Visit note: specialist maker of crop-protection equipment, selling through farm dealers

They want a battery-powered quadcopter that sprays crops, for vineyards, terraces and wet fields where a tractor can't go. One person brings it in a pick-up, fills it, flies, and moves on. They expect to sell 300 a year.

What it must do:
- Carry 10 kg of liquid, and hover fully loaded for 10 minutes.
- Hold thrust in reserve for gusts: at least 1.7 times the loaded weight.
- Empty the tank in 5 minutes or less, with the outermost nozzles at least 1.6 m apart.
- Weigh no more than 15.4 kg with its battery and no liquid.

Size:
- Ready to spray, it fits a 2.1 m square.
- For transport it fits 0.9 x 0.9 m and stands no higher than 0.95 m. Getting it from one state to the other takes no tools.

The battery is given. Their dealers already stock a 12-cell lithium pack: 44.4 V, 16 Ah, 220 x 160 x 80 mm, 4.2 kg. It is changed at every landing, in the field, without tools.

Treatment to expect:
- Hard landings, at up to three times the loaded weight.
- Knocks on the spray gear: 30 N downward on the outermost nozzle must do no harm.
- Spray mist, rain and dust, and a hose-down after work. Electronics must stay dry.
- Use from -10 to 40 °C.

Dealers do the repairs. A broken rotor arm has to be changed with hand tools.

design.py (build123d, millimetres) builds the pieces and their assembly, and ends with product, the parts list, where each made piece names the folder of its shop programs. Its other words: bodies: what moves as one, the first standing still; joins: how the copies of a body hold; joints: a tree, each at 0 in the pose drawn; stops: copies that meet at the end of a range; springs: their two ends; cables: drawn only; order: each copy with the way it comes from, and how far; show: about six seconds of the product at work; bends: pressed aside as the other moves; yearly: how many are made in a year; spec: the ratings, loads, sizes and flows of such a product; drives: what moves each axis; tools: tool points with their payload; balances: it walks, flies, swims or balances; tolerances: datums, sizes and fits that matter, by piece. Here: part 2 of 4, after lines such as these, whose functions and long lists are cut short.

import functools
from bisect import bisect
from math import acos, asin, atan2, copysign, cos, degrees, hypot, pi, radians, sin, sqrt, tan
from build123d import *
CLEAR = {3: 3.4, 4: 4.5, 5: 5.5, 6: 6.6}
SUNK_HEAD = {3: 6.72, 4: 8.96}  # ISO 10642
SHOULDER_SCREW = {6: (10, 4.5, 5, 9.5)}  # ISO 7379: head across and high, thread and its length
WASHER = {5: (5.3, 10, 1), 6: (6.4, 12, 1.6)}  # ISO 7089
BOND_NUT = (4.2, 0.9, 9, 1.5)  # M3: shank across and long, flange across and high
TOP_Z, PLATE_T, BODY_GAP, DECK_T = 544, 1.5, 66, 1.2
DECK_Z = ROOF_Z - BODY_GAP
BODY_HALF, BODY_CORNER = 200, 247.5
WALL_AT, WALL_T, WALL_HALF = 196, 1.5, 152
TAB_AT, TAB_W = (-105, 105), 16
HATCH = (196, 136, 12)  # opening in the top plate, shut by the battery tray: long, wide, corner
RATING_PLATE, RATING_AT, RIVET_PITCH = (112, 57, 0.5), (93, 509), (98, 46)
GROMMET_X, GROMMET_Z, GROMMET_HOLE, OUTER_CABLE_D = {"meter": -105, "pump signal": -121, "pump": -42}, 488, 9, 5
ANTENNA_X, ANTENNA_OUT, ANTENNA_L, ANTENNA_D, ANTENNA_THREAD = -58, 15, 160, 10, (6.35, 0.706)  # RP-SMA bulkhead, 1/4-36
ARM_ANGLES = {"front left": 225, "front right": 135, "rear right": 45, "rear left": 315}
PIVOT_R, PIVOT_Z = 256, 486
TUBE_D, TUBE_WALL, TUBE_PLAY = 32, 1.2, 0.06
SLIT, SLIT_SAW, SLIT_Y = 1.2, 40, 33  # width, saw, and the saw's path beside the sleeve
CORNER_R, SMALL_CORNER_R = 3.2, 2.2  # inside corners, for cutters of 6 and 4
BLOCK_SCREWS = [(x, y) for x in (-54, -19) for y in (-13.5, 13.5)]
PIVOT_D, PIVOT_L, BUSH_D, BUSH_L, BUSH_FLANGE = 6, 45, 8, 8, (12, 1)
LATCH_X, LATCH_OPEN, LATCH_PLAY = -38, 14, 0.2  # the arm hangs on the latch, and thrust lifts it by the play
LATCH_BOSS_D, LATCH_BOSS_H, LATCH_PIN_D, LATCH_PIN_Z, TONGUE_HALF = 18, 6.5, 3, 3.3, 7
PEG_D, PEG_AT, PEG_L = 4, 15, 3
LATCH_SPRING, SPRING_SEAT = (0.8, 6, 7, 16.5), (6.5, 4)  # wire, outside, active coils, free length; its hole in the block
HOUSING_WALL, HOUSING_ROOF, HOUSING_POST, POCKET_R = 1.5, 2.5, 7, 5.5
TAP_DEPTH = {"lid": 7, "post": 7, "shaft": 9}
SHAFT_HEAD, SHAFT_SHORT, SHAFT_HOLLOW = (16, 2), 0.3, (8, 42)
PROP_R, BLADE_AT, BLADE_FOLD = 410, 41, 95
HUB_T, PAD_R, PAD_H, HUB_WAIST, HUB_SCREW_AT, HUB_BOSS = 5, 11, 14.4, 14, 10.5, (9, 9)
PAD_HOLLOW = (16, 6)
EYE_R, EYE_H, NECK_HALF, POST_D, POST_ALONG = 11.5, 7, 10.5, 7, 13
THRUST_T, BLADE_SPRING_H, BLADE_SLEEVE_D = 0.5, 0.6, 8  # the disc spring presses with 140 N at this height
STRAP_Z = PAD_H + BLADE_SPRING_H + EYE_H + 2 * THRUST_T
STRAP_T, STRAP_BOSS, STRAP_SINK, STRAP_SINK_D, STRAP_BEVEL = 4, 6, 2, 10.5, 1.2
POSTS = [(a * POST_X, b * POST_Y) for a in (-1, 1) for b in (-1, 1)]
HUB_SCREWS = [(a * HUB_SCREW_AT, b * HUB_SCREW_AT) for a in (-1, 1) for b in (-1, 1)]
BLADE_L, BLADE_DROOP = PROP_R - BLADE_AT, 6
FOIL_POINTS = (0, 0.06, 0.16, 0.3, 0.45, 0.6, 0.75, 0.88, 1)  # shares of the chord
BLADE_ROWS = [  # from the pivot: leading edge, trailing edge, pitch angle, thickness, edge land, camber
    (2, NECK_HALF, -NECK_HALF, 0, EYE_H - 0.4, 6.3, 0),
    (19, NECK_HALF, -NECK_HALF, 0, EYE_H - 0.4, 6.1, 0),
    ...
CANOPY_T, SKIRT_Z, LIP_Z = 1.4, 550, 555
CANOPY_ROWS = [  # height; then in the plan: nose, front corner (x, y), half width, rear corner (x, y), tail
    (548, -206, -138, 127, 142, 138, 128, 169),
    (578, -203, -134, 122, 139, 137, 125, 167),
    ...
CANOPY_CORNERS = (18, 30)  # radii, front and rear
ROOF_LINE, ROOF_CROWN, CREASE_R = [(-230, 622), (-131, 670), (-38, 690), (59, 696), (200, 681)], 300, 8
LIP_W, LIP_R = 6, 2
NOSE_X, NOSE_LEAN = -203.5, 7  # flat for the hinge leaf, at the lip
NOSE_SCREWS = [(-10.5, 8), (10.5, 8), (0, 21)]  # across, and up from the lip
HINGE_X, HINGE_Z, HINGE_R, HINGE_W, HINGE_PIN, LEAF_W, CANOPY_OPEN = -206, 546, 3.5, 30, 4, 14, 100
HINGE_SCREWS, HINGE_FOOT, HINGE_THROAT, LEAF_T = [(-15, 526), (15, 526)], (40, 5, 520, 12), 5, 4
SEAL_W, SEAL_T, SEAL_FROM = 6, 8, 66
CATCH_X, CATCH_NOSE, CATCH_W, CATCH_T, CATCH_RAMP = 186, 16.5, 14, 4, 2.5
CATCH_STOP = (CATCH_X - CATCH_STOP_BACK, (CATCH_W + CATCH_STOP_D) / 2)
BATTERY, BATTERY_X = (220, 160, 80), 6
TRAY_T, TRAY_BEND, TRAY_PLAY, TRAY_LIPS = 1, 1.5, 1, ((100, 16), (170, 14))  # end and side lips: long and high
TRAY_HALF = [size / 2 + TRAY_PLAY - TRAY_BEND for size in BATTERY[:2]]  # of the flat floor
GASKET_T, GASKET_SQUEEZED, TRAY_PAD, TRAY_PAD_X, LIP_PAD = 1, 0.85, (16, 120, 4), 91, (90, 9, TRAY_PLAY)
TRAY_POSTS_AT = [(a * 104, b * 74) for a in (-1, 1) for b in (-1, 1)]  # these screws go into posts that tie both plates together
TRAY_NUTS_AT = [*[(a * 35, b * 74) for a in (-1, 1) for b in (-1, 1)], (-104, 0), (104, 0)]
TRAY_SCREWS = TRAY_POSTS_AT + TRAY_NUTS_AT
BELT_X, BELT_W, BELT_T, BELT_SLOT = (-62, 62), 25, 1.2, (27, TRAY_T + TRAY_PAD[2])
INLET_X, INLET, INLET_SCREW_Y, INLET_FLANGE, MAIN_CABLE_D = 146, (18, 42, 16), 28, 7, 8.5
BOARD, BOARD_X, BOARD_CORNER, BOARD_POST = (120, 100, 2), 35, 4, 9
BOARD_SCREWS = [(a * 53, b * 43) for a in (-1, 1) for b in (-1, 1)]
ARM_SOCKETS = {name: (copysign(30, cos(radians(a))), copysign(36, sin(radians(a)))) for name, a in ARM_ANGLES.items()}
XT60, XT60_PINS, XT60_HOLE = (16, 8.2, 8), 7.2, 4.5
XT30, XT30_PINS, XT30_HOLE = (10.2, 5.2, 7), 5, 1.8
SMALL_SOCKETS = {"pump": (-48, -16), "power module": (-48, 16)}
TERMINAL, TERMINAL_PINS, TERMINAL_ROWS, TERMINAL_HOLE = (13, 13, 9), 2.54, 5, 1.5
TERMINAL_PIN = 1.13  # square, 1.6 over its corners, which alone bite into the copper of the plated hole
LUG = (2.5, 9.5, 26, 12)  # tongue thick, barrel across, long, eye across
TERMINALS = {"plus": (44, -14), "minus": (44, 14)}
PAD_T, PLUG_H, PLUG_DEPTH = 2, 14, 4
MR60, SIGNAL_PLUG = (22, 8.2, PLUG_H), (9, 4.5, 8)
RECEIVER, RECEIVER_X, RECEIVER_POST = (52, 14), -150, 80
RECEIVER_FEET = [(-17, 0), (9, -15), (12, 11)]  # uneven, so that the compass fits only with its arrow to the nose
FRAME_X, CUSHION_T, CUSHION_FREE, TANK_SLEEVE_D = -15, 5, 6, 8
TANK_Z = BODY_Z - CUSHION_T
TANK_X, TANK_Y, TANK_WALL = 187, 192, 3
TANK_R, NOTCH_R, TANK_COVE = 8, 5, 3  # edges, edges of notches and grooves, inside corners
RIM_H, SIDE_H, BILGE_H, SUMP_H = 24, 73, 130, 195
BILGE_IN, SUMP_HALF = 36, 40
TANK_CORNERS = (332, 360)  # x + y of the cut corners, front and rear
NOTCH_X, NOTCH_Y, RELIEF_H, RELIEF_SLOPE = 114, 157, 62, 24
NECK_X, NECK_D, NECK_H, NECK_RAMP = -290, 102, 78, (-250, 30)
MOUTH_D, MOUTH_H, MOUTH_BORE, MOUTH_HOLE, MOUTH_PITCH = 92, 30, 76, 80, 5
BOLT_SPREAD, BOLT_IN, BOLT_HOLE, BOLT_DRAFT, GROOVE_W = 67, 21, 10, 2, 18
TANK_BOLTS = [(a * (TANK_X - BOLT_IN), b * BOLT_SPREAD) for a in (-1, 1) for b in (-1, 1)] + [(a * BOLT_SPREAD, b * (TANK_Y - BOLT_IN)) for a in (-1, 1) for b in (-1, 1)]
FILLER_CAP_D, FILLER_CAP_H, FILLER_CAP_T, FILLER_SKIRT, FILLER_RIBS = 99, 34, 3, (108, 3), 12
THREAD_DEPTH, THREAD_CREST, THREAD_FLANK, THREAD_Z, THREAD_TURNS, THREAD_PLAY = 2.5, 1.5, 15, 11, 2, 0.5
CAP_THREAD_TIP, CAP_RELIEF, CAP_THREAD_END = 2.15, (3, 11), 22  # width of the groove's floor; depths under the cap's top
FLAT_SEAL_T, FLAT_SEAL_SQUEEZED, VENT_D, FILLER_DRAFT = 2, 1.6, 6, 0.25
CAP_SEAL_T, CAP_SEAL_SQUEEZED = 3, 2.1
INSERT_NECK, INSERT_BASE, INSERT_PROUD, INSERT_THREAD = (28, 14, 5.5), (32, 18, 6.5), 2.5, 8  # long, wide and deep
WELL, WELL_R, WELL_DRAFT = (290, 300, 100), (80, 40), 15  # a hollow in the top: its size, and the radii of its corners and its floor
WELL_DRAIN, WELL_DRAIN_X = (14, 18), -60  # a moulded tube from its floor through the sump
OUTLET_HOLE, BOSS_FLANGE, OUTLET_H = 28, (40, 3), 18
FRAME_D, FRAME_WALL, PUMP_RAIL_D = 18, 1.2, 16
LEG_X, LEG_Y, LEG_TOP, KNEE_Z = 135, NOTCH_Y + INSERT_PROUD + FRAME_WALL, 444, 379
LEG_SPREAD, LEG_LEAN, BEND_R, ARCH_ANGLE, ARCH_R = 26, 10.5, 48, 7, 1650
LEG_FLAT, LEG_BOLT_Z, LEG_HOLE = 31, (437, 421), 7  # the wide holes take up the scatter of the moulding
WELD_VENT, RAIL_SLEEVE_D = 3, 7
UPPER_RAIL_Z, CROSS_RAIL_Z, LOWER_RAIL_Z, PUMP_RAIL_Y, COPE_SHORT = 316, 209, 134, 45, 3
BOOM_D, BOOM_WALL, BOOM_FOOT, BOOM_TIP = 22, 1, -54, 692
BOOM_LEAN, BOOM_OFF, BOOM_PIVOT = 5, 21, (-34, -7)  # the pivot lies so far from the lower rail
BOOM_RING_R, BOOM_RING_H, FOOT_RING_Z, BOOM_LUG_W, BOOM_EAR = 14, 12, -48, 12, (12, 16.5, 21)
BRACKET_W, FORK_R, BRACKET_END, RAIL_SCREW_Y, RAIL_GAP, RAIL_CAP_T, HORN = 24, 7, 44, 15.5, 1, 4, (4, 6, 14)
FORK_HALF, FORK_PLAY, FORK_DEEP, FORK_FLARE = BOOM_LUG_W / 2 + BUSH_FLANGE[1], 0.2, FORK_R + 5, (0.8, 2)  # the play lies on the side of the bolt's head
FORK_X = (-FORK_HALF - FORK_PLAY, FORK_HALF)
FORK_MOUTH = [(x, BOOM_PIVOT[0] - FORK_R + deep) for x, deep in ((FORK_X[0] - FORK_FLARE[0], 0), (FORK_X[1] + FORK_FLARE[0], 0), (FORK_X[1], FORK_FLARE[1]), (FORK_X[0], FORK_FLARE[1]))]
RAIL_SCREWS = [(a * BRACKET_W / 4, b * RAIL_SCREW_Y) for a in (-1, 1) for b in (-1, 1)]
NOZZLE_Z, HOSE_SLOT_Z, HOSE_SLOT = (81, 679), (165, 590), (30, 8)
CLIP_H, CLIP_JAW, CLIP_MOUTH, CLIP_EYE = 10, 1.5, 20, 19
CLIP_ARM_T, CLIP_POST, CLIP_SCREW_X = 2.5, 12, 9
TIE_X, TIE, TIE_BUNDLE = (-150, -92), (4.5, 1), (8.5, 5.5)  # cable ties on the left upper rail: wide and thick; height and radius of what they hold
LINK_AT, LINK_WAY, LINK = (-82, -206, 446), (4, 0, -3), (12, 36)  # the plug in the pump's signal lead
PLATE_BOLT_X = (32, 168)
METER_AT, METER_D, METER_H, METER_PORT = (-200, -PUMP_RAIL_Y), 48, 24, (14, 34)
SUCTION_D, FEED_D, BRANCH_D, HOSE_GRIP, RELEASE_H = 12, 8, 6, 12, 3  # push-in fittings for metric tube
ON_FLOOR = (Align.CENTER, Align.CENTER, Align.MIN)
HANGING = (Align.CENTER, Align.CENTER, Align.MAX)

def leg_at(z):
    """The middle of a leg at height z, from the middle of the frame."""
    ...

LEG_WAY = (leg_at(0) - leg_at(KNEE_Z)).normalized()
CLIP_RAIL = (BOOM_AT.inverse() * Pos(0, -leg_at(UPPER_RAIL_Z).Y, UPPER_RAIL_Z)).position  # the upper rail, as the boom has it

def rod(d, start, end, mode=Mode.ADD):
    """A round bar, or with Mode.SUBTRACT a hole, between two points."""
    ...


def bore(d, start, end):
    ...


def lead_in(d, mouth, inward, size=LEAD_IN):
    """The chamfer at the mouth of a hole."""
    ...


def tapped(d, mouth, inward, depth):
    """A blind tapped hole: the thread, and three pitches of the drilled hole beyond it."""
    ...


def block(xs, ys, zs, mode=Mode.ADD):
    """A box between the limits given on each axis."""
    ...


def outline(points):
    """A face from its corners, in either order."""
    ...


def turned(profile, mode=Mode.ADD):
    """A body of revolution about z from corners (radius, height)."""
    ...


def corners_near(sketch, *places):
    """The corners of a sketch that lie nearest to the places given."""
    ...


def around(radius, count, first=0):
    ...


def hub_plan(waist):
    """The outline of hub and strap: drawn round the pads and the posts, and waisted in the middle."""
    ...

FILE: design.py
def make_blade_hub():
    """Its pads carry the blades; its posts carry the strap, and stop the blades when they are folded."""
    with BuildPart() as part:
        extrude(hub_plan(HUB_WAIST), HUB_T)
        with Locations((-BLADE_AT, 0), (BLADE_AT, 0)):
            Cylinder(PAD_R - 0.5, PAD_H, align=ON_FLOOR)
            Cylinder(PAD_HOLLOW[0] / 2, PAD_HOLLOW[1], align=ON_FLOOR, mode=Mode.SUBTRACT)
            Hole(2.5)
        for x, y in POSTS:
            rod(POST_D, (x, y, 0), (x, y, STRAP_Z))
            tapped(3, (x, y, STRAP_Z), (0, 0, -1), TAP_DEPTH["post"])
        with Locations(*HUB_SCREWS):
            Cylinder(HUB_BOSS[0] / 2, HUB_BOSS[1], align=ON_FLOOR)
            Hole(CLEAR[4] / 2)
        Hole(SHAFT_HEAD[0] / 2)
        lead_in(SHAFT_HEAD[0], (0, 0, 0), (0, 0, 1))
    return part.part


def make_blade_strap():
    with BuildPart() as part:
        extrude(hub_plan(PAD_R - 2), STRAP_T)
        with Locations((-BLADE_AT, 0, STRAP_BOSS), (BLADE_AT, 0, STRAP_BOSS)):
            Cylinder(PAD_R - 2, STRAP_BOSS, align=HANGING)
        chamfer(part.edges().group_by(Axis.Z)[-1], STRAP_BEVEL)
        with Locations((-BLADE_AT, 0, STRAP_BOSS), (BLADE_AT, 0, STRAP_BOSS)):
            CounterBoreHole(CLEAR[5] / 2, STRAP_SINK_D / 2, STRAP_SINK)
        for x, y in POSTS:
            bore(CLEAR[3], (x, y, 0), (x, y, STRAP_T))
            lead_in(CLEAR[3], (x, y, STRAP_T), (0, 0, -1), (SUNK_HEAD[3] - CLEAR[3]) / 2)
    return part.part


def between_rows(rows, at):
    """The row at a place between the given ones, on curves that never overshoot them."""
    rates = [[(v - u) / (b[0] - a[0]) for u, v in zip(a, b)] for a, b in zip(rows, rows[1:])]
    slopes = [rates[0], *([2 * p * q / (p + q) if p * q > 0 else 0 for p, q in zip(a, b)] for a, b in zip(rates, rates[1:])), rates[-1]]
    k = min(max(bisect([row[0] for row in rows], at) - 1, 0), len(rows) - 2)
    h = rows[k + 1][0] - rows[k][0]
    t = (at - rows[k][0]) / h
    return [(1 + 2 * t) * (1 - t) ** 2 * a + t * (1 - t) ** 2 * h * p + t * t * (3 - 2 * t) * b + t * t * (t - 1) * h * q for a, b, p, q in zip(rows[k], rows[k + 1], slopes[k], slopes[k + 1])]


def blade_stations(hand, count=31):
    """For each station along a blade: points on its mean line from the leading edge back, each with half the thickness there."""
    first, last = BLADE_ROWS[0][0], BLADE_ROWS[-1][0]
    for k in range(count):
        x, lead, trail, pitch, thick, land, camber = between_rows(BLADE_ROWS, first + (last - first) * k / (count - 1))
        station = []
        for u in FOIL_POINTS:
            y = lead + (trail - lead) * u
            foil = u ** 0.6 * (1 - u) / 0.347  # 1 at the thickest place, three eighths back
            station.append((Vector(x, hand * y, y * tan(radians(pitch)) + camber * (4 * u * (1 - u) - 0.8) - BLADE_DROOP * (x / last) ** 2), (land + (thick - land) * foil) / 2))
        yield station


def make_blade(hand):
    """hand: 1 turns anticlockwise seen from above, -1 clockwise. The neck is almost as thick as the eye, and thins without a step: 32 MPa at full thrust.

    Blades are paired by weight to 0.1 g, and each rotor is balanced with its blades on.
    """
    sections = []
    for station in blade_stations(hand):
        back, face = ([p + Vector(0, 0, side * half) for p, half in station] for side in (1, -1))
        steps = list(range(len(station)))
        sections.append(Wire([Edge.make_spline(back, parameters=steps), Edge.make_line(back[-1], face[-1]), Edge.make_spline(face[::-1], parameters=steps), Edge.make_line(face[0], back[0])]))
    with BuildPart() as part:
        add(Solid.make_loft(sections))
        eye, hole, half = EYE_R, BLADE_SLEEVE_D / 2 + 0.1, EYE_H / 2
        turned([(0, -half), (eye - 0.1, -half), (eye, 0), (eye - 0.1, half), (0, half)])
        Hole(hole)
    return part.part


# ================================================================ canopy
def canopy_plan(z, nose, front_x, front_y, half, rear_x, rear_y, tail, inset=0.0):
    """A plan section of the canopy: four arcs with round corners, drawn in by inset."""
    with BuildSketch(mode=Mode.PRIVATE) as plan:
        with BuildLine():
            ThreePointArc((front_x, front_y), (nose, 0), (front_x, -front_y))
            ThreePointArc((front_x, -front_y), (0, -half), (rear_x, -rear_y))
            ThreePointArc((rear_x, -rear_y), (tail, 0), (rear_x, rear_y))
            ThreePointArc((rear_x, rear_y), (0, half), (front_x, front_y))
        make_face()
        for x, y, radius in zip((front_x, rear_x), (front_y, rear_y), CANOPY_CORNERS):
            fillet(corners_near(plan, (x, -y), (x, y)), radius)
    arcs = []
    for arc in sorted(plan.edges(), key=lambda e: atan2((e @ 0.5).Y - 1, (e @ 0.5).X)):
        points = [arc @ share + (arc.arc_center - arc @ share).normalized() * inset + (0, 0, z) for share in (0, 0.5, 1)]
        arcs.append(Edge.make_three_point_arc(*(points if points[0].cross(points[2]).Z > 0 else points[::-1])))
    return Wire(arcs)


def lip_plan(z, inset=0.0):
    return canopy_plan(z, *CANOPY_ROWS[0][1:], inset - LIP_W)


def nose_plane(wall=0.0):
    """The flat on the canopy's nose, or inside it: x across, y up, z outward."""
    lean = radians(NOSE_LEAN)
    return Plane((NOSE_X, 0, LIP_Z), x_dir=(0, -1, 0), z_dir=(-cos(lean), 0, sin(lean))).offset(-wall)


@functools.cache
def canopy_body(wall=0.0, skirt=SKIRT_Z):
    """The canopy as a solid down to the height skirt; with wall, the room inside it."""
    sections = []
    for k, row in enumerate(CANOPY_ROWS):
        below, above = CANOPY_ROWS[max(k - 1, 0)], CANOPY_ROWS[min(k + 1, len(CANOPY_ROWS) - 1)]
        lean = (below[4] - above[4] + above[1] - below[1]) / 3 / (above[0] - below[0])
        sections.append(canopy_plan(*row, wall * hypot(1, lean)))
    wide, low = BODY_HALF - 20, SKIRT_Z - 30
    drop = ROOF_CROWN - sqrt(ROOF_CROWN ** 2 - wide ** 2)
    arches = []
    for x, z in ROOF_LINE:
        left, right = Vector(x, -wide, z - wall - drop), Vector(x, wide, z - wall - drop)
        feet = [Vector(x, wide, low), Vector(x, -wide, low)]
        arches.append(Wire([Edge.make_three_point_arc(left, (x, 0, z - wall), right), *Wire.make_polygon([right, *feet, left], close=False).edges()]))
    draft = (LIP_Z - wall - skirt) * tan(radians(5))
    with BuildPart() as body:
        add(Solid.make_loft(sections))
        add(Solid.make_loft(arches), mode=Mode.INTERSECT)
        fillet([e for e in body.edges() if e.bounding_box().min.Z > LIP_Z + 50], CREASE_R - wall)
        split(bisect_by=nose_plane(wall), keep=Keep.BOTTOM)
        split(bisect_by=Plane.XY.offset(LIP_Z - wall - 1), keep=Keep.TOP)
        lip = Solid.make_loft([lip_plan(skirt, wall - draft), lip_plan(LIP_Z - wall, wall)])
        add(lip.fillet(LIP_R - wall, lip.edges().group_by(Axis.Z)[-1]))
    return body.part


def make_canopy():
    with BuildPart() as part:
        add(canopy_body())
        add(canopy_body(CANOPY_T, SKIRT_Z - 1), mode=Mode.SUBTRACT)
        for u, v in NOSE_SCREWS:
            bore(CLEAR[3], *(nose_plane().from_local_coords((u, v, w)) for w in (2, -4)))
    return part.part


def make_canopy_hinge():
    """The fixed half: screwed behind the front wall, it reaches out through a notch in the top plate."""
    wide, thick, low, high = HINGE_FOOT
    wall, low = WALL_T / 2 - WALL_AT - HINGE_X, low - HINGE_Z
    with BuildPart() as part:
        with BuildSketch(Plane.XZ) as arm:
            Circle(HINGE_R)
            slope = radians(40)
            brow = (HINGE_R * sin(slope), HINGE_R * cos(slope))
            dip = (brow[0] + brow[1] / tan(slope), 0)
            add(outline([(0, -HINGE_R), (wall + thick, -HINGE_R), (wall + thick, 0), dip, brow, (0, 0)]))
            fillet(corners_near(arm, dip), POCKET_R)
        extrude(amount=HINGE_W / 2, both=True)
        with BuildSketch(Plane.YZ.offset(wall)):
            Rectangle(HINGE_W, -low, align=(Align.CENTER, Align.MAX))
            with Locations((0, low)):
                Rectangle(wide, high, align=(Align.CENTER, Align.MIN))
        extrude(amount=thick)
        block((-HINGE_R, HINGE_THROAT), (-LEAF_W / 2 - 0.2, LEAF_W / 2 + 0.2), (-HINGE_R, HINGE_R), Mode.SUBTRACT)
        bore(HINGE_PIN, (0, -HINGE_W / 2, 0), (0, HINGE_W / 2, 0))
        lead_in(HINGE_PIN, (0, -HINGE_W / 2, 0), (0, 1, 0), 0.3)
        for y, z in HINGE_SCREWS:
            bore(3, (wall, y, z - HINGE_Z), (wall + thick, y, z - HINGE_Z))
    return part.part


def leaf_plane():
    """The inside of the canopy's nose, from the hinge pin."""
    nose = nose_plane(CANOPY_T)
    return Plane(nose.origin - (HINGE_X, 0, HINGE_Z), nose.x_dir, nose.z_dir)


def make_canopy_leaf():
    """The moving half. Its heel meets the fixed half when the canopy has tipped past its balance."""
    heel = 180 - CANOPY_OPEN - degrees(atan2(HINGE_R, HINGE_THROAT) + asin(HINGE_R / hypot(HINGE_R, HINGE_THROAT)))
    face = leaf_plane()
    root, low = [face.from_local_coords((0, 4, w)) for w in (0, -LEAF_T)], face.from_local_coords((0, -3, 0))
    with BuildPart() as part:
        with BuildSketch(Plane.XZ) as knuckle:
            Circle(HINGE_R)
            Rectangle(HINGE_THROAT + 1.5, 2 * HINGE_R, heel + 180, align=(Align.MIN, Align.CENTER))
            brow, throat, nape = around(HINGE_R, 1, heel + 90)[0], (low.X, low.Z), around(HINGE_R, 1, -35)[0]
            add(outline([(0, 0), brow, throat, (root[0].X, root[0].Z), (root[1].X, root[1].Z), (root[1].X - 0.9, low.Z), nape]))
            fillet(corners_near(knuckle, throat), SMALL_CORNER_R)
        extrude(amount=LEAF_W / 2, both=True)
        with BuildSketch(face):
            with Locations((0, 15)):
                Rectangle(HINGE_W, 23)
            with Locations(*NOSE_SCREWS):
                Circle(1.5, mode=Mode.SUBTRACT)
        extrude(amount=-LEAF_T)
        bore(HINGE_PIN + 0.1, (0, -LEAF_W / 2, 0), (0, LEAF_W / 2, 0))
    return part.part


def make_canopy_seal():
    """Foam under the canopy's skirt, open at the nose, where the skirt overhangs the body."""
    with BuildPart() as part:
        for inset, mode in ((-1.5, Mode.ADD), (SEAL_W - 1.5, Mode.SUBTRACT)):
            extrude(Face(lip_plan(0, inset)), SEAL_T, dir=(0, 0, 1), mode=mode)
        block((-BODY_CORNER, 0), (-SEAL_FROM, SEAL_FROM), (0, SEAL_T), Mode.SUBTRACT)
    return part.part


def make_canopy_catch():
    """A turn button over the rear of the lip. Its bevel draws the canopy down onto the foam"""
    with BuildPart() as part:
        with BuildSketch():
            with Locations((CATCH_W / 4 - CATCH_NOSE / 2, 0)):
                SlotOverall(CATCH_NOSE + CATCH_W / 2, CATCH_W)
            Circle(CLEAR[4] / 2, mode=Mode.SUBTRACT)
        extrude(amount=CATCH_T)
        chamfer(part.faces().sort_by(Axis.Z)[0].outer_wire().edges(), CATCH_RAMP)
    return part.part


# ================================================================ tank
def tank_planes():
    """The tank's flats, each as a point on it and its outward way."""
    side, bilge, sump = -SIDE_H, -BILGE_H, -SUMP_H
    planes = [((0, 0, 0), (0, 0, 1)), ((0, 0, sump), (0, 0, -1))]
    for way, half in ((Vector(1, 0), TANK_X), (Vector(-1, 0), TANK_X), (Vector(0, 1), TANK_Y), (Vector(0, -1), TANK_Y)):
        planes += [(way * half, way),
                   (way * half + (0, 0, side), way * (side - bilge) - (0, 0, BILGE_IN)),
                   (way * SUMP_HALF + (0, 0, sump), way * (bilge - sump) - (0, 0, half - BILGE_IN - SUMP_HALF))]
    return planes + [((a * size, 0, 0), (a, b, 0)) for a, size in zip((-1, 1), TANK_CORNERS) for b in (-1, 1)]


def tank_neck(wall):
    """The nose that carries the filler."""
    half, ramp = NECK_D / 2 - wall, radians(NECK_RAMP[1])
    with BuildPart(mode=Mode.PRIVATE) as neck:
        with BuildSketch(Plane.XY.offset(-wall)):
            with Locations((NECK_X, 0)):
                Circle(half)
                Rectangle(-NECK_X - NOTCH_X, 2 * half, align=(Align.MIN, Align.CENTER))
        extrude(amount=2 * wall - BILGE_H)
        knee = NECK_RAMP[0] + wall * tan(ramp / 2)
        with BuildSketch(Plane.XZ) as belly:
            add(outline([(NECK_X - NECK_D, 0), (NECK_X - NECK_D, wall - NECK_H), (knee, wall - NECK_H), (0, wall - NECK_H + knee * tan(ramp)), (0, 0)]))
            fillet([v for v in belly.vertices() if abs(v.X - knee) < 0.01], 40 - wall)
        extrude(amount=NECK_D, both=True, mode=Mode.INTERSECT)
        split(bisect_by=Plane.YZ.offset(BILGE_IN - TANK_X + 2), keep=Keep.BOTTOM)
        sides = [e for e in neck.edges() if e.center().X < BILGE_IN - TANK_X and (e.bounding_box().max.Z < 1 - NECK_H + wall) and e.bounding_box().size.X > 1]
        fillet(sides, TANK_R - wall)
        fillet([e for e in neck.edges().group_by(Axis.Z)[-1] if e.bounding_box().size.X > 1], NOTCH_R - 0.5 - wall)
    return neck.part


def tank_notches(wall):
    """The room for the legs, under the four corners of the rim."""
    relief, side = radians(RELIEF_SLOPE), NOTCH_Y - wall
    knee = wall * tan(relief / 2) - RELIEF_H
    with BuildPart(mode=Mode.PRIVATE) as notches:
        with BuildSketch(Plane.YZ.offset(NOTCH_X - wall)):
            add(outline([(side, wall - RIM_H), (side, knee), (side - (SUMP_H + knee) * tan(relief), -SUMP_H), (TANK_Y + 20, -SUMP_H), (TANK_Y + 20, wall - RIM_H)]))
        extrude(amount=100)
        fillet(notches.edges(), TANK_COVE + wall)
        mirror(about=Plane.XZ)
        mirror(about=Plane.YZ)
    return notches.part


def tank_groove(x, y, wall):
    """The room for a bolt, under the rim."""
    out = Vector(copysign(1, x), 0) if abs(y) == BOLT_SPREAD else Vector(0, copysign(1, y))
    with BuildPart(mode=Mode.PRIVATE) as groove:
        with BuildSketch(Plane(Vector(x, y, wall - RIM_H) + out * BOLT_IN, x_dir=out, z_dir=(0, 0, 1))):
            SlotCenterToCenter(2 * BOLT_IN, GROOVE_W + 2 * wall)
        extrude(amount=-BILGE_H)
        fillet(groove.edges().group_by(Axis.Z)[-1], TANK_COVE / 2 + wall)
    return groove.part


def tank_well(wall):
    long, wide, deep = WELL
    more = wall / cos(radians(WELL_DRAFT))
    with BuildPart(mode=Mode.PRIVATE) as well:
        with BuildSketch():
            RectangleRounded(long + 2 * more, wide + 2 * more, WELL_R[0] + more)
        extrude(amount=deep + wall, dir=(0, 0, -1), taper=WELL_DRAFT)
        fillet(well.edges().group_by(Axis.Z)[0], WELL_R[1] + wall)
    return well.part


def tank_tube(x, y, wall):
    """The room in the moulded tube that takes a bolt through the rim."""
    foot = BOLT_HOLE / 2 + wall
    return Solid.make_cone(foot, foot + RIM_H * tan(radians(BOLT_DRAFT)), RIM_H, Plane((x, y, -RIM_H)))


LEG_INSERTS = [Plane((a * LEG_X, b * (NOTCH_Y + INSERT_PROUD), sum(LEG_BOLT_Z) / 2 - TANK_Z), (0, 0, 1), (0, b, 0)) for b in (-1, 1) for a in (-1, 1)]
INSERT_HOLES = [z - sum(LEG_BOLT_Z) / 2 for z in LEG_BOLT_Z]


def insert_room(wall=0.0):
    """A leg's insert without its threads, from its face; with wall, the skin that the moulding lays round its base."""
    with BuildPart(mode=Mode.PRIVATE) as room:
        with BuildSketch(Plane.XY.offset(wall - INSERT_NECK[2])):
            SlotOverall(*(size + 2 * wall for size in INSERT_BASE[:2]))
        extrude(amount=-INSERT_BASE[2] - 2 * wall)
        if wall:
            fillet(room.edges().filter_by(Plane.XY), wall)
        else:
            with BuildSketch():
                SlotOverall(*INSERT_NECK[:2])
            extrude(amount=-INSERT_NECK[2])
    return room.part


def make_tank_insert():
    """Bolted in the mould, so that the wall closes round its wide base. Its threads are blind, and no hole reaches the liquid."""
    with BuildPart() as part:
        add(insert_room())
        for x in INSERT_HOLES:
            tapped(5, (x, 0, 0), (0, 0, -1), INSERT_THREAD)
    return part.part


@functools.cache
def tank_body(wall=0.0):
    """The tank as it leaves the mould, solid; with wall, the room inside it."""
    core = Solid.make_box(800, 800, 800, Plane((-400, -400, -400)))
    for at, outward in tank_planes():
        core = core.split(Plane(at, z_dir=outward).offset(-TANK_R), Keep.BOTTOM)
    with BuildPart() as body:
        add(core.solid().offset_3d(None, TANK_R - wall, kind=Kind.ARC))
        add(tank_notches(wall), mode=Mode.SUBTRACT)
        fillet(body.edges(Select.NEW), NOTCH_R - wall)
        add([tank_groove(x, y, wall) for x, y in TANK_BOLTS], mode=Mode.SUBTRACT)
        fillet(body.edges(Select.NEW), NOTCH_R - wall)
        add(tank_well(wall), mode=Mode.SUBTRACT)
        fillet(body.faces().filter_by(Plane.XY).sort_by(Axis.Z)[-1].inner_wires().edges(), NOTCH_R - wall)
        add([tank_tube(x, y, wall) for x, y in TANK_BOLTS], mode=Mode.SUBTRACT)
        add(Solid.make_cone(WELL_DRAIN[1] / 2 + wall, WELL_DRAIN[0] / 2 + wall, SUMP_H - WELL[2], Plane((WELL_DRAIN_X, 0, -SUMP_H))), mode=Mode.SUBTRACT)
        add([place * insert_room(wall) for place in LEG_INSERTS], mode=Mode.SUBTRACT)
        add(tank_neck(wall))
        fillet([e for e in body.edges(Select.NEW) if (e @ 0.5).Z < -TANK_R], 1 + wall)
        split(bisect_by=Plane.XZ)
        mirror(about=Plane.XZ)
    return body.part


def make_tank():
    with BuildPart() as part:
        add(tank_body())
        add(tank_body(TANK_WALL), mode=Mode.SUBTRACT)
        bore(MOUTH_HOLE, (NECK_X, 0, 0), (NECK_X, 0, -2 * TANK_WALL))
        bore(OUTLET_HOLE, (0, 0, -SUMP_H), (0, 0, 2 * TANK_WALL - SUMP_H))
    return part.part


def filler_thread(radius, land, z, turns, mode=Mode.ADD):
    """The coarse thread of the neck, or the groove for it in the cap, rising from z. land: its width at the radius."""
    deep = THREAD_DEPTH + 0.5
    top, foot = land / 2, land / 2 + deep * tan(radians(THREAD_FLANK))
    with BuildPart(mode=Mode.PRIVATE) as turn:
        with BuildSketch(Plane.XZ):
            add(outline([(radius, z - top), (radius, z + top), (radius - deep, z + foot), (radius - deep, z - foot)]))
        sweep(path=Helix(MOUTH_PITCH, MOUTH_PITCH, radius, (0, 0, z), mode=Mode.PRIVATE), is_frenet=True)
    for k in range(turns):
        add(Pos(0, 0, k * MOUTH_PITCH) * turn.part, mode=mode)


def make_filler_neck():
    """Spun into the tank's top until it welds"""
    inside, outside = MOUTH_BORE / 2, MOUTH_D / 2 - THREAD_DEPTH
    with BuildPart() as part:
        turned([(inside, -TANK_WALL), (MOUTH_HOLE / 2, -TANK_WALL), (MOUTH_HOLE / 2, 0), (outside, 0), (outside, MOUTH_H), (inside, MOUTH_H)])
        filler_thread(MOUTH_D / 2, THREAD_CREST, THREAD_Z, THREAD_TURNS)
    return part.part


CAP_ROOT = MOUTH_D / 2 + THREAD_PLAY
CAP_BORE = [(CAP_ROOT - THREAD_DEPTH - FILLER_DRAFT, 0), (CAP_ROOT - THREAD_DEPTH, -CAP_THREAD_END),
    (CAP_ROOT + FILLER_DRAFT, -CAP_THREAD_END - 2), (CAP_ROOT + 2 * FILLER_DRAFT, FILLER_CAP_T - FILLER_CAP_H)]
CAP_GROOVE_Z = THREAD_Z - MOUTH_H - CAP_SEAL_SQUEEZED + (CAP_THREAD_TIP - THREAD_CREST) / 2 + THREAD_PLAY * tan(radians(THREAD_FLANK))  # the flanks bear when the seal is squeezed


def filler_cap_blank():
    """The cap as it is moulded, from the inside of its top."""
    top, depth, outside = FILLER_CAP_T, FILLER_CAP_H - FILLER_CAP_T, FILLER_CAP_D / 2
    skirt, brim = FILLER_SKIRT[0] / 2, FILLER_SKIRT[1] - depth
    with BuildPart(mode=Mode.PRIVATE) as blank:
        turned([(VENT_D / 2, 0), *CAP_BORE, (skirt, -depth), (skirt - 0.1, brim), (outside, brim), (outside - 1, top), (VENT_D / 2, top)])
        fillet(blank.edges().filter_by(GeomType.CIRCLE).group_by(Axis.Z)[-1].sort_by(SortBy.RADIUS)[-1], FILLER_CAP_T)
        for x, y in around(outside - 0.8, FILLER_RIBS, 15):
            add(Solid.make_cone(1.8, 1.4, -brim - 2, Plane((x, y, brim))))
    return blank.part


def make_filler_cap():
    """Its thread overlaps the neck's by 2, and clears it by 0.5. It is cut on the lathe, as no core here unscrews"""
    with BuildPart() as part:
        add(filler_cap_blank())
        bore(2 * (CAP_ROOT + FILLER_DRAFT), *[(0, 0, -z) for z in CAP_RELIEF])
        filler_thread(CAP_ROOT, CAP_THREAD_TIP, CAP_GROOVE_Z - MOUTH_PITCH, THREAD_TURNS + 2, Mode.SUBTRACT)
    return part.part


def make_cap_vent():
    """A duckbill valve that is pulled into the cap: it lets air in as the tank empties, and no liquid out"""
    neck = VENT_D / 2 + 0.3
    with BuildPart() as part:
        turned([(1.3, -9), (1.7, -9), (neck - 0.3, -1.5), (neck + 0.8, 0), (neck, 0), (neck, FILLER_CAP_T), (neck + 1.5, FILLER_CAP_T), (neck + 1.2, FILLER_CAP_T + 1), (1.3, FILLER_CAP_T + 1)])
    return part.part


SPACERS = [(FRAME_X + x, y) for x, y in TANK_BOLTS]
RIVETS = [(RATING_AT[0] + a * RIVET_PITCH[0] / 2, RATING_AT[1] + b * RIVET_PITCH[1] / 2) for a in (-1, 1) for b in (-1, 1)]


def at_corner(angle, x, y):
    """A place given from an arm's pivot, in the body's plan."""
    return tuple(Vector(PIVOT_R + x, y).rotate(Axis.Z, angle))[:2]


def plate_plan():
    """What both plates share: the outline, the slots for the walls' tabs, and the holes for blocks and spacers."""
    cut = BODY_CORNER * sqrt(2) - BODY_HALF
    with BuildSketch(mode=Mode.PRIVATE) as plan:
        add(outline([tuple(Vector(BODY_HALF, y).rotate(Axis.Z, 90 * k))[:2] for k in range(4) for y in (-cut, cut)]))
        with PolarLocations(WALL_AT, 4):
            with Locations(*[(0, y) for y in TAB_AT]):
                SlotCenterToCenter(TAB_W + 0.4, WALL_T + 0.2, 90, mode=Mode.SUBTRACT)
        with Locations(*[at_corner(a, x, y) for a in ARM_ANGLES.values() for x, y in BLOCK_SCREWS]):
            Circle(CLEAR[4] / 2, mode=Mode.SUBTRACT)
        with Locations(*SPACERS):
            Circle(CLEAR[5] / 2, mode=Mode.SUBTRACT)
        with Locations(*[(BATTERY_X + x, y) for x, y in TRAY_POSTS_AT]):
            Circle(CLEAR[3] / 2, mode=Mode.SUBTRACT)
    return plan.sketch


def make_lower_plate():
    """The floor of the closed bay: a screw fills each of its holes."""
    with BuildPart() as part:
        with BuildSketch():
            add(plate_plan())
            with Locations(*[(BOARD_X + x, y) for x, y in BOARD_SCREWS]):
                Circle(CLEAR[3] / 2, mode=Mode.SUBTRACT)
        extrude(amount=DECK_T)
    return part.part


def make_top_plate():
    with BuildPart() as part:
        with BuildSketch():
            add(plate_plan())
            with Locations((BATTERY_X, 0)):
                RectangleRounded(*HATCH, mode=Mode.SUBTRACT)
            for x, d in ((LATCH_X, LATCH_BOSS_D + 0.4), (LATCH_X - PEG_AT, SPRING_SEAT[0] + 0.5)):
                with Locations(*[at_corner(angle, x, 0) for angle in ARM_ANGLES.values()]):
                    Circle(d / 2, mode=Mode.SUBTRACT)
            with Locations((-BODY_HALF, 0)):
                notch = (2 * (BODY_HALF - WALL_AT + WALL_T / 2 + HINGE_FOOT[1] + 0.2), HINGE_W + 0.4)
                Rectangle(*notch, mode=Mode.SUBTRACT)
                with GridLocations(*notch, 2, 2):
                    Circle(1.1, mode=Mode.SUBTRACT)  # room for the cutter
            with Locations((INLET_X, 0)):
                RectangleRounded(INLET[0] + 0.4, INLET[1] + 0.4, 3, mode=Mode.SUBTRACT)
            with Locations(*[(BATTERY_X + x, y) for x, y in TRAY_NUTS_AT]):
                Circle(BOND_NUT[0] / 2 + 0.05, mode=Mode.SUBTRACT)
            with Locations((INLET_X, -INLET_SCREW_Y), (INLET_X, INLET_SCREW_Y), CATCH_STOP, *[(RECEIVER_X + x, y) for x, y in RECEIVER_FEET]):
                Circle(CLEAR[3] / 2, mode=Mode.SUBTRACT)
            with Locations((CATCH_X, 0)):
                Circle(CLEAR[4] / 2, mode=Mode.SUBTRACT)
            with Locations((RECEIVER_X, 0)):
                Circle(GROMMET_HOLE / 2, mode=Mode.SUBTRACT)
        extrude(amount=PLATE_T)
    return part.part


def make_wall(holes=()):
    """Lying flat, seen from outside, from the middle of its lower edge. Its tabs stand in the slots of both plates."""
    with BuildPart() as part:
        with BuildSketch():
            with Locations((0, BODY_GAP / 2)):
                Rectangle(2 * WALL_HALF, BODY_GAP)
                with Locations(*[(x, 0) for x in TAB_AT]):
                    Rectangle(TAB_W, BODY_GAP + 2 * DECK_T)
                    with GridLocations(TAB_W + 2.2, BODY_GAP, 2, 2):
                        Circle(1.1, mode=Mode.SUBTRACT)  # relief for the cutter
            for x, z, d in holes:
                with Locations((x, z - DECK_Z)):
                    Circle(d / 2, mode=Mode.SUBTRACT)
        extrude(amount=WALL_T)
    return part.part


def make_plain_wall():
    return make_wall()


def make_front_wall():
    return make_wall([*[(-y, z, CLEAR[3]) for y, z in HINGE_SCREWS], *[(-y, z, 3.1) for y, z in RIVETS]])


def make_left_wall():
    return make_wall([*[(x, GROMMET_Z, GROMMET_HOLE) for x in GROMMET_X.values()], (ANTENNA_X, GROMMET_Z, 6.5)])


def make_rating_plate():
    with BuildPart() as part:
        with BuildSketch():
            RectangleRounded(*RATING_PLATE[:2], 3)
            with GridLocations(*RIVET_PITCH, 2, 2):
                Circle(3.1 / 2, mode=Mode.SUBTRACT)
        extrude(amount=RATING_PLATE[2])
    return part.part


def make_battery_tray():
    """The lid of the hatch. Its lips keep the battery from sliding, and the belts run through slots in them"""
    with BuildPart() as part:
        Box(2 * TRAY_HALF[0], 2 * TRAY_HALF[1], TRAY_T, align=ON_FLOOR)
        for view, half, (long, high) in zip((Plane.XZ, Plane.YZ), TRAY_HALF, TRAY_LIPS):
            with BuildSketch(view) as lips:
                for wall, mode in ((TRAY_T, Mode.ADD), (0, Mode.SUBTRACT)):
                    with Locations((0, TRAY_T - wall)):
                        RectangleRounded(2 * (half + TRAY_BEND + wall), 2 * high, TRAY_BEND + wall, align=(Align.CENTER, Align.MIN), mode=mode)
                Rectangle(4 * half, 2 * high, mode=Mode.INTERSECT)
            extrude(lips.sketch, long / 2, both=True)
        with Locations(*[(x, side * (TRAY_HALF[1] + 5)) for x in BELT_X for side in (-1, 1)]):
            Box(BELT_SLOT[0], 10, BELT_SLOT[1], align=ON_FLOOR, mode=Mode.SUBTRACT)
        with Locations(*TRAY_SCREWS):
            Hole(CLEAR[3] / 2)
    return part.part


def make_hatch_gasket():
    with BuildPart() as part:
        with BuildSketch():
            RectangleRounded(2 * TRAY_HALF[0], 2 * TRAY_HALF[1], 3)
            RectangleRounded(*HATCH, mode=Mode.SUBTRACT)
            with Locations(*TRAY_SCREWS):
                Circle(CLEAR[3] / 2, mode=Mode.SUBTRACT)
        extrude(amount=GASKET_T)
    return part.part


def make_standoff(d, flats, long):
    """A hexagon standoff, tapped through."""
    with BuildPart() as part:
        with BuildSketch():
            RegularPolygon(flats / 2, 6, major_radius=False)
            Circle(d / 2, mode=Mode.SUBTRACT)
        extrude(amount=long)
    return part.part


# ================================================================ battery and electronics
def make_box(size, corner=3):
    """A boxed unit standing on z = 0."""
    with BuildPart() as part:
        with BuildSketch():
            RectangleRounded(*size[:2], corner)
        extrude(amount=size[2])
    return part.part


def make_battery():
    with BuildPart() as part:
        Box(*BATTERY, align=ON_FLOOR)
        fillet(part.edges().filter_by(Axis.Z), 6)
    return part.part


def make_module(size, sockets):
    with BuildPart() as part:
        add(make_box(size))
        with Locations(*[(x, y, size[2] - PLUG_DEPTH) for x, y in sockets.values()]):
            add(make_keyed_body(SIGNAL_PLUG), mode=Mode.SUBTRACT)
    return part.part

def make_antenna():
    """From the outside of the left wall: a bulkhead stud, an elbow and a hanging whip."""
    with BuildPart() as part:
        rod(ANTENNA_THREAD[0], (0, 0, 0), (0, 8, 0))
        rod(ANTENNA_D + 1, (0, 0, 0), (0, -ANTENNA_OUT - ANTENNA_D / 2 - 1, 0))
        rod(ANTENNA_D, (0, -ANTENNA_OUT, 0), (0, -ANTENNA_OUT, -ANTENNA_L / 4))
        add(Solid.make_cone(3, ANTENNA_D / 2, ANTENNA_L * 3 / 4, Plane((0, -ANTENNA_OUT, -ANTENNA_L))))
        fillet(part.edges().group_by(Axis.Z)[0], 2)
    return part.part


def make_lead_plug():
    """A sealed plug and its socket, screwed together, from their middle."""
    wide, half = LINK[0] / 2, LINK[1] / 2
    with BuildPart() as part:
        side = [(wide, 4), (wide - 1, 4), (wide - 1, half - 6), (wide - 2.5, half), (OUTER_CABLE_D / 2, half)]
        turned([*side, *[(r, -z) for r, z in side[::-1]]])
    return part.part


def make_cable_tie():
    """Round a rail that lies along x, and round the leads on top of it."""
    (wide, thick), (high, bundle) = TIE, TIE_BUNDLE
    lean = asin((FRAME_D / 2 - bundle) / high)
    with BuildPart() as part:
        for more, mode in ((thick, Mode.ADD), (0, Mode.SUBTRACT)):
            with BuildSketch(Plane.YZ, mode=Mode.PRIVATE) as band:
                rounds = ((0, FRAME_D / 2 + more), (high, bundle + more))
                for z, radius in rounds:
                    with Locations((0, z)):
                        Circle(radius)
                side = [(radius * cos(lean), z + radius * sin(lean)) for z, radius in rounds]
                add(outline([*side, *[(-y, z) for y, z in side[::-1]]]))
            extrude(band.sketch, wide / 2, both=True, mode=mode)
        block((-3.5, 3.5), (-3, 3), (high + bundle, high + bundle + 4))  # its head
    return part.part


def make_belt():
    """From the battery's underside: through the slots in the tray, up past its lips and over the battery."""
    lip, half, high = BATTERY[1] / 2 + TRAY_PLAY + TRAY_T, BATTERY[1] / 2, TRAY_LIPS[1][1] - BELT_SLOT[1]
    side = [(lip, 0), (lip, high), (half, high + 6), (half, BATTERY[2])]
    inside = outline([*side, *[(-y, z) for y, z in side[::-1]]])
    with BuildPart() as part:
        with BuildSketch(Plane.YZ):
            add(inside)
            offset(amount=BELT_T)
            add(inside, mode=Mode.SUBTRACT)
        extrude(amount=BELT_W / 2, both=True)
    return part.part


def make_inlet():
    """The battery's socket, from the underside of the top plate, which its flange is screwed to."""
    with BuildPart() as part:
        with BuildSketch(Plane.XY.offset(-INLET[2] / 2)):
            RectangleRounded(*INLET[:2], 3)
        extrude(amount=INLET[2])
        with BuildSketch():
            SlotCenterToCenter(2 * INLET_SCREW_Y, 10, 90)
        extrude(amount=-INLET_FLANGE)
        with Locations((0, -INLET_SCREW_Y), (0, INLET_SCREW_Y)):
            Hole(1.5)
    return part.part


def make_keyed_body(size):
    """The body of a two-pole plug or socket: the cut corners at one end key it."""
    with BuildPart() as part:
        Box(*size, align=ON_FLOOR)
        chamfer(part.edges().filter_by(Axis.Z).group_by(Axis.X)[0], size[1] / 4)
    return part.part


def make_terminal():
    with BuildPart() as part:
        add(make_box(TERMINAL, 1))
        Hole(3)
        Box(*(size - 1 for size in TERMINAL[:2]), 0.5, align=ON_FLOOR)
        with GridLocations(TERMINAL_PINS, TERMINAL_PINS, TERMINAL_ROWS, TERMINAL_ROWS):
            Box(TERMINAL_PIN, TERMINAL_PIN, BOARD[2] + 1, align=HANGING)
    return part.part


def make_cable_lug():
    """From its eye; the barrel points along +x."""
    thick, barrel, long, eye = LUG
    with BuildPart() as part:
        Cylinder(eye / 2, thick, align=ON_FLOOR)
        block((0, eye), (-4, 4), (0, thick))
        rod(barrel, (eye - 2, 0, barrel / 2 - 0.5), (long, 0, barrel / 2 - 0.5))
        Hole(WASHER[6][0] / 2)
    return part.part


def make_receiver():
    with BuildPart() as part:
        Cylinder(RECEIVER[0] / 2, RECEIVER[1], align=ON_FLOOR)
        fillet(part.edges().group_by(Axis.Z)[-1], 5)
        for x, y in RECEIVER_FEET:
            bore(3, (x, y, 0), (x, y, 8))
    return part.part


def make_mast():
    """A standoff with a tapped foot and a stud on top."""
    with BuildPart() as part:
        add(make_standoff(3, 5.5, RECEIVER_POST))
        rod(3, (0, 0, 10), (0, 0, RECEIVER_POST + 6))
    return part.part


def make_power_board():
    with BuildPart() as part:
        with BuildSketch():
            RectangleRounded(*BOARD[:2], BOARD_CORNER)
            with Locations(*BOARD_SCREWS):
                Circle(1.6, mode=Mode.SUBTRACT)
            for places, pitch, hole, rows in ((ARM_SOCKETS, XT60_PINS, XT60_HOLE, (2, 1)),
                (SMALL_SOCKETS, XT30_PINS, XT30_HOLE, (2, 1)), (TERMINALS, TERMINAL_PINS, TERMINAL_HOLE, (TERMINAL_ROWS, TERMINAL_ROWS))):
                with Locations(*places.values()):
                    with GridLocations(pitch, pitch, *rows):
                        Circle(hole / 2, mode=Mode.SUBTRACT)
        extrude(amount=BOARD[2])
    return part.part


# ================================================================ landing frame
def loop_corners():
    """The corners of the left skid loop's middle line, from one leg's top to the other's, each with its bend radius."""
    lean, spread, arch = radians(LEG_LEAN), radians(LEG_SPREAD), radians(ARCH_ANGLE)
    down = (KNEE_Z - FRAME_D / 2) / cos(lean) - BEND_R  # to the middle of the foot's bend, in the loop's plane
    along = LEG_X + down * tan(spread) - BEND_R / cos(spread)
    crown = down + BEND_R / cos(arch) - along * tan(arch)
    toe = (crown + LEG_X * tan(arch)) / (1 - tan(spread) * tan(arch))
    half = [((LEG_X, -LEG_Y, LEG_TOP), 0), ((LEG_X, -LEG_Y, KNEE_Z), BEND_R), ((LEG_X + toe * tan(spread), -LEG_Y - toe * sin(lean), KNEE_Z - toe * cos(lean)), BEND_R)]
    corners = [*half, ((0, -LEG_Y - crown * sin(lean), KNEE_Z - crown * cos(lean)), ARCH_R), *[((-x, y, z), r) for (x, y, z), r in half[::-1]]]
    return [(Vector(p), r) for p, r in corners]


def bent_line(corners):
    """The straights and arcs of a bent tube's middle line."""
    edges, at = [], corners[0][0]
    for (before, _), (corner, radius), (after, _) in zip(corners, corners[1:], corners[2:]):
        into, out = (corner - before).normalized(), (after - corner).normalized()
        reach = radius * tan(radians(into.get_angle(out)) / 2)
        edges += [Edge.make_line(at, corner - into * reach), Edge.make_tangent_arc(corner - into * reach, into, corner + out * reach)]
        at = corner + out * reach
    return [*edges, Edge.make_line(at, corners[-1][0])]


def make_skid_loop():
    """Both ends are pressed flat, and bolted to the tank."""
    corners, taper = loop_corners(), 1.2 * FRAME_D
    flat_z, flat_w = LEG_TOP - LEG_FLAT, pi * (FRAME_D - FRAME_WALL) / 2 + FRAME_WALL
    for end in (0, -1):
        corners[end] = (corners[end][0] - (0, 0, LEG_FLAT + taper), 0)
    with BuildPart() as part:
        with BuildSketch(Plane(corners[0][0])):
            Circle(FRAME_D / 2)
            Circle(FRAME_D / 2 - FRAME_WALL, mode=Mode.SUBTRACT)
        sweep(path=Wire(bent_line(corners)))
        for x in (-LEG_X, LEG_X):
            for wall, mode in ((0, Mode.ADD), (FRAME_WALL, Mode.SUBTRACT)):
                with BuildSketch(Plane((x, -LEG_Y, flat_z - taper)), mode=Mode.PRIVATE) as round_end:
                    SlotOverall(FRAME_D - 2 * wall + 0.02, FRAME_D - 2 * wall)
                with BuildSketch(Plane((x, -LEG_Y, flat_z)), mode=Mode.PRIVATE) as flat_end:
                    SlotOverall(flat_w - 2 * wall, 2 * (FRAME_WALL - wall) or 0.1)
                loft([round_end.sketch, flat_end.sketch], mode=mode)
                if not wall:
                    extrude(flat_end.sketch, LEG_FLAT)
            for z in LEG_BOLT_Z:
                bore(LEG_HOLE, (x, -LEG_Y - 5, z), (x, -LEG_Y + 5, z))
            joint, leg = (Vector(copysign(v.X, x), -v.Y, v.Z) for v in (leg_at(LOWER_RAIL_Z), LEG_WAY))
            bore(WELD_VENT, joint, joint + Vector(-x, 0, 0).project_to_plane(Plane((0, 0, 0), z_dir=leg)).normalized() * FRAME_D)  # vents into the lower rail
    return part.part


def make_rail(d, half, mates, holes=()):
    """A tube along x, coped at both ends to the tube that it is welded to. mates: that tube's way at each end; holes: place and size."""
    with BuildPart() as part:
        rod(d, (COPE_SHORT - half, 0, 0), (half - COPE_SHORT, 0, 0))
        bore(d - 2 * FRAME_WALL, (-half, 0, 0), (half, 0, 0))
        for end, way in zip((-half, half), mates):
            bore(FRAME_D, Vector(end, 0, 0) - Vector(way) * 30, Vector(end, 0, 0) + Vector(way) * 30)
        for x, size in holes:
            bore(size, (x, 0, -d), (x, 0, d))
    return part.part


def side_rail_mates(roll):
    """The legs' ways, for a side rail whose z is rolled so far from the loop's plane."""
    return [Vector(end * sin(radians(LEG_SPREAD)), 0, -cos(radians(LEG_SPREAD))).rotate(Axis.X, roll) for end in (-1, 1)]


RAILS = {  # across, half the length between the tubes that it joins, their ways, its holes
    "upper": (FRAME_D, leg_at(UPPER_RAIL_Z).X, side_rail_mates(BOOM_LEAN - LEG_LEAN), [(x, RAIL_SLEEVE_D) for x in (-CLIP_SCREW_X, CLIP_SCREW_X)]),
    "lower": (FRAME_D, leg_at(LOWER_RAIL_Z).X, side_rail_mates(0), [(0, WELD_VENT)]),
    "cross": (FRAME_D, leg_at(CROSS_RAIL_Z).Y, [Vector(end * LEG_WAY.Y, -LEG_WAY.X, LEG_WAY.Z) for end in (-1, 1)], [(-PUMP_RAIL_Y / 2, WELD_VENT)]),
    "pump": (PUMP_RAIL_D, leg_at(CROSS_RAIL_Z).X, [Vector(0, 1, 0)] * 2, [(x - FRAME_X, RAIL_SLEEVE_D) for x in (METER_AT[0], *PLATE_BOLT_X)]),
}


def make_upper_rail():
    return make_rail(*RAILS["upper"])


def make_lower_rail():
    return make_rail(*RAILS["lower"])


def make_cross_rail():
    return make_rail(*RAILS["cross"])


def make_pump_rail():
    return make_rail(*RAILS["pump"])


# ================================================================ booms
def make_boom_bracket():
    """From the middle of the lower rail. The boom swings in its fork; when level, the foot ring bears on its underside.

    The bolt's head passes through the front cheek, and presses the boom's bushes against the rear one.
    """
    (pivot_y, pivot_z), top = BOOM_PIVOT, -RAIL_GAP / 2
    low = pivot_z - BOOM_OFF + BOOM_RING_R
    with BuildPart() as part:
        with BuildSketch(Plane.YZ):
            add(outline([(pivot_y, low), (RAIL_SCREW_Y + 7, low), (BRACKET_END, pivot_z), (BRACKET_END, top), (pivot_y + 12, top), (pivot_y, pivot_z + FORK_R)]))
            with Locations(BOOM_PIVOT):
                Circle(FORK_R)
                Circle(PIVOT_D / 2 + 0.05, mode=Mode.SUBTRACT)
            Circle(FRAME_D / 2 + 0.05, mode=Mode.SUBTRACT)
        extrude(amount=BRACKET_W / 2, both=True)
        with BuildSketch(Plane.XY.offset(low)):
            with Locations((FORK_X[0], pivot_y)):
                RectangleRounded(FORK_X[1] - FORK_X[0], 2 * FORK_DEEP, CORNER_R, align=(Align.MIN, Align.CENTER))
            add(outline(FORK_MOUTH))
        extrude(amount=-low, mode=Mode.SUBTRACT)
        bore(SHOULDER_SCREW[PIVOT_D][0] + 0.1, (-BRACKET_W / 2, *BOOM_PIVOT), (0, *BOOM_PIVOT))
        block((-HORN[0] / 2, HORN[0] / 2), (BRACKET_END - HORN[1], BRACKET_END), (top, HORN[2]))  # a horn to tie the hoses to
        for x, y in RAIL_SCREWS:
            bore(4, (x, y, low), (x, y, top))
    return part.part


def make_rail_cap():
    with BuildPart() as part:
        with BuildSketch(Plane.YZ) as section:
            Circle(FRAME_D / 2 + 2)
            Rectangle(2 * RAIL_SCREW_Y + 10, 2 * RAIL_CAP_T + RAIL_GAP)
            fillet(corners_near(section, (-FRAME_D / 2, RAIL_CAP_T), (FRAME_D / 2, RAIL_CAP_T)), CORNER_R)
            Circle(FRAME_D / 2 + 0.05, mode=Mode.SUBTRACT)
            with Locations((0, RAIL_GAP / 2)):
                Rectangle(60, 30, align=(Align.CENTER, Align.MAX), mode=Mode.SUBTRACT)
        extrude(amount=BRACKET_W / 2, both=True)
        with Locations(*RAIL_SCREWS):
            Hole(CLEAR[4] / 2)
    return part.part


def make_boom_ring(lug):
    """A slit ring on the boom's foot, from the boom's axis; the upper one has the lug for the pivot."""
    wide, screw, tip = BOOM_EAR
    with BuildPart() as part:
        with BuildSketch() as plan:
            Circle(BOOM_RING_R)
            Rectangle(wide, tip, align=(Align.CENTER, Align.MAX))
            if lug:
                Rectangle(BOOM_LUG_W, BOOM_OFF, align=(Align.CENTER, Align.MIN))
            fillet([v for v in plan.vertices() if abs(hypot(v.X, v.Y) - BOOM_RING_R) < 0.01 and abs(v.Y) > 1], SMALL_CORNER_R)
        extrude(amount=BOOM_RING_H / 2, both=True)
        if lug:
            rod(BOOM_RING_H, (-BOOM_LUG_W / 2, BOOM_OFF, 0), (BOOM_LUG_W / 2, BOOM_OFF, 0))
            bore(BUSH_D, (-BOOM_LUG_W / 2, BOOM_OFF, 0), (BOOM_LUG_W / 2, BOOM_OFF, 0))
        Hole((BOOM_D + TUBE_PLAY) / 2)
        lead_in(BOOM_D + TUBE_PLAY, (0, 0, BOOM_RING_H / 2), (0, 0, -1))
        block((-SLIT / 2, SLIT / 2), (-tip, 0), (-BOOM_RING_H / 2, BOOM_RING_H / 2), Mode.SUBTRACT)
        bore(CLEAR[3], (-wide / 2, -screw, 0), (0, -screw, 0))
        bore(3, (0, -screw, 0), (wide / 2, -screw, 0))
    return part.part


def make_pivot_ring():
    return make_boom_ring(True)


def make_foot_ring():
    return make_boom_ring(False)


def make_boom_tube():
    """The hoses run inside, and come out through a slot for each nozzle's loop."""
    with BuildPart() as part:
        rod(BOOM_D, (0, 0, BOOM_FOOT), (0, 0, BOOM_TIP))
        bore(BOOM_D - 2 * BOOM_WALL, (0, 0, BOOM_FOOT), (0, 0, BOOM_TIP))
        with BuildSketch(Plane.XZ):
            with Locations(*[(0, z) for z in HOSE_SLOT_Z]):
                SlotOverall(*HOSE_SLOT, 90)
        extrude(amount=-BOOM_D, mode=Mode.SUBTRACT)
    return part.part


def make_clip_arm():
    """From the boom's axis; it stands on two posts on the upper rail."""
    reach, end = CLIP_RAIL.Y + BOOM_OFF, 5.5
    with BuildPart() as part:
        with BuildSketch():
            add(outline([(-end, CLIP_EYE), (end, CLIP_EYE), (CLIP_SCREW_X + end, reach), (-CLIP_SCREW_X - end, reach)]))
            with Locations((0, reach)):
                SlotCenterToCenter(2 * CLIP_SCREW_X, 2 * end)
            with Locations((0, CLIP_EYE)):
                Circle(end)
            with Locations((0, CLIP_EYE), (-CLIP_SCREW_X, reach), (CLIP_SCREW_X, reach)):
                Circle(CLEAR[4] / 2, mode=Mode.SUBTRACT)
        extrude(amount=CLIP_ARM_T)
    return part.part


def make_boom_clip():
    """From the boom's axis. Its thin jaws catch the raised boom."""
    hold = BOOM_D / 2
    with BuildPart() as part:
        Cylinder(hold + CLIP_JAW, CLIP_H, align=ON_FLOOR)
        block((-5, 5), (0, CLIP_EYE + 5), (0, CLIP_JAW))
        with BuildSketch():
            Circle(hold)
            lip = -sqrt(hold ** 2 - (CLIP_MOUTH / 2) ** 2)
            add(outline([(-CLIP_MOUTH / 2, lip), (CLIP_MOUTH / 2, lip), (CLIP_MOUTH / 2 + 3, lip - 4), (hold, -2 * hold), (-hold, -2 * hold), (-CLIP_MOUTH / 2 - 3, lip - 4)]))
            with Locations((0, CLIP_EYE)):
                Circle(CLEAR[4] / 2)
        extrude(amount=CLIP_H, mode=Mode.SUBTRACT)
    return part.part


# ================================================================ spray circuit: bought units
NOZZLE_STEM, NOZZLE_CAP_END, NOZZLE_INLET = 40, 63, 27


def make_nozzle_body():
    """From the boom's axis. The liquid passes round the tube, through the drip-stop valve and out along -y."""
    with BuildPart() as part:
        Cylinder(18, 27)
        chamfer(part.edges(), 2)
        block((-24, 24), (-7, 7), (-10, 10))  # ears of the clamp
        for x in (-20, 20):
            rod(7, (x, 7, 0), (x, 9.5, 0))  # heads of its screws
            rod(4, (x, -9, 0), (x, 0, 0))
        rod(21, (0, 0, 0), (0, -NOZZLE_STEM, 0))
        rod(3, (0, 2 - NOZZLE_STEM, -13), (0, 2 - NOZZLE_STEM, 13))  # lugs of the bayonet
        rod(18, (0, -25, 0), (22, -25, 0))  # drip-stop valve
        rod(13, (0, 0, 0), (0, NOZZLE_INLET, 0))
        Hole(BOOM_D / 2)
        turned([(13, -3), (15.5, -3), (15.5, 3), (13, 3)], Mode.SUBTRACT)
        bore(BRANCH_D, (0, 14, 0), (0, NOZZLE_INLET, 0))
        bore(5, (0, -14, 0), (0, -NOZZLE_STEM, 0))
    return part.part


def make_nozzle_cap():
    """A bayonet cap with two wings, from the end of the stem."""
    long = NOZZLE_CAP_END - NOZZLE_STEM
    with BuildPart() as part:
        turned([(10.5, -5), (15, -5), (16, -3), (16, 8), (13, 10), (12, long - 5), (9, long), (5, long), (5, 0), (10.5, 0)])
        for side in (-1, 1):
            extrude(Plane.XZ * outline([(side * 11, 0), (side * 17, 0), (side * 17, long), (side * 8, long)]), 1.25, both=True)
        with PolarLocations(15.5, 6, 30):
            with Locations((0, 0, 2.5)):
                Box(2.5, 2.5, 10)
        bore(3, (0, -13, -2), (0, 13, -2))
        block((-7, 7), (-5, 5), (0, 2), Mode.SUBTRACT)  # keys the tip
    return part.part


def make_nozzle_tip():
    """A flat-fan tip, from the end of the stem."""
    long = NOZZLE_CAP_END - NOZZLE_STEM
    with BuildPart() as part:
        turned([(2.5, 0), (5, 0), (5, long), (7, long), (6.5, long + 5), (0.5, long + 5), (0.5, long + 2), (2.5, long)])
        block((-7, 7), (-5, 5), (0, 2))
        bore(5, (0, 0, 0), (0, 0, 2))
        block((-0.6, 0.6), (-8, 8), (long + 3.5, long + 5), Mode.SUBTRACT)
    return part.part


def push_in(d, mouth, inward):
    """The socket of a push-in fitting for tube d."""
    mouth, inward = Vector(mouth), Vector(inward)
    rod(d + 7, mouth, mouth + inward * (HOSE_GRIP + 2))
    bore(d, mouth, mouth + inward * HOSE_GRIP)
    bore(d + 2, mouth, mouth + inward * 3)
    bore(d + 3.2, mouth + inward * 3, mouth + inward * 4.5)


def make_release_collar(d):
    """From the fitting's mouth; its barb keeps it there."""
    r = d / 2
    with BuildPart() as part:
        turned([(r + 0.1, -4.5), (r + 1.6, -4.5), (r + 1.6, -3), (r + 1, -3), (r + 1, 0), (r + 3.5, 0), (r + 3.5, RELEASE_H), (r + 0.1, RELEASE_H)])
    return part.part


def make_outlet_boss():
    """G1/2, spun into the sump until it welds; from the tank's outside."""
    with BuildPart() as part:
        Cylinder(OUTLET_HOLE / 2, TANK_WALL + 4, align=ON_FLOOR)
        Cylinder(BOSS_FLANGE[0] / 2, BOSS_FLANGE[1], align=HANGING)
        Hole(20.96 / 2)
    return part.part
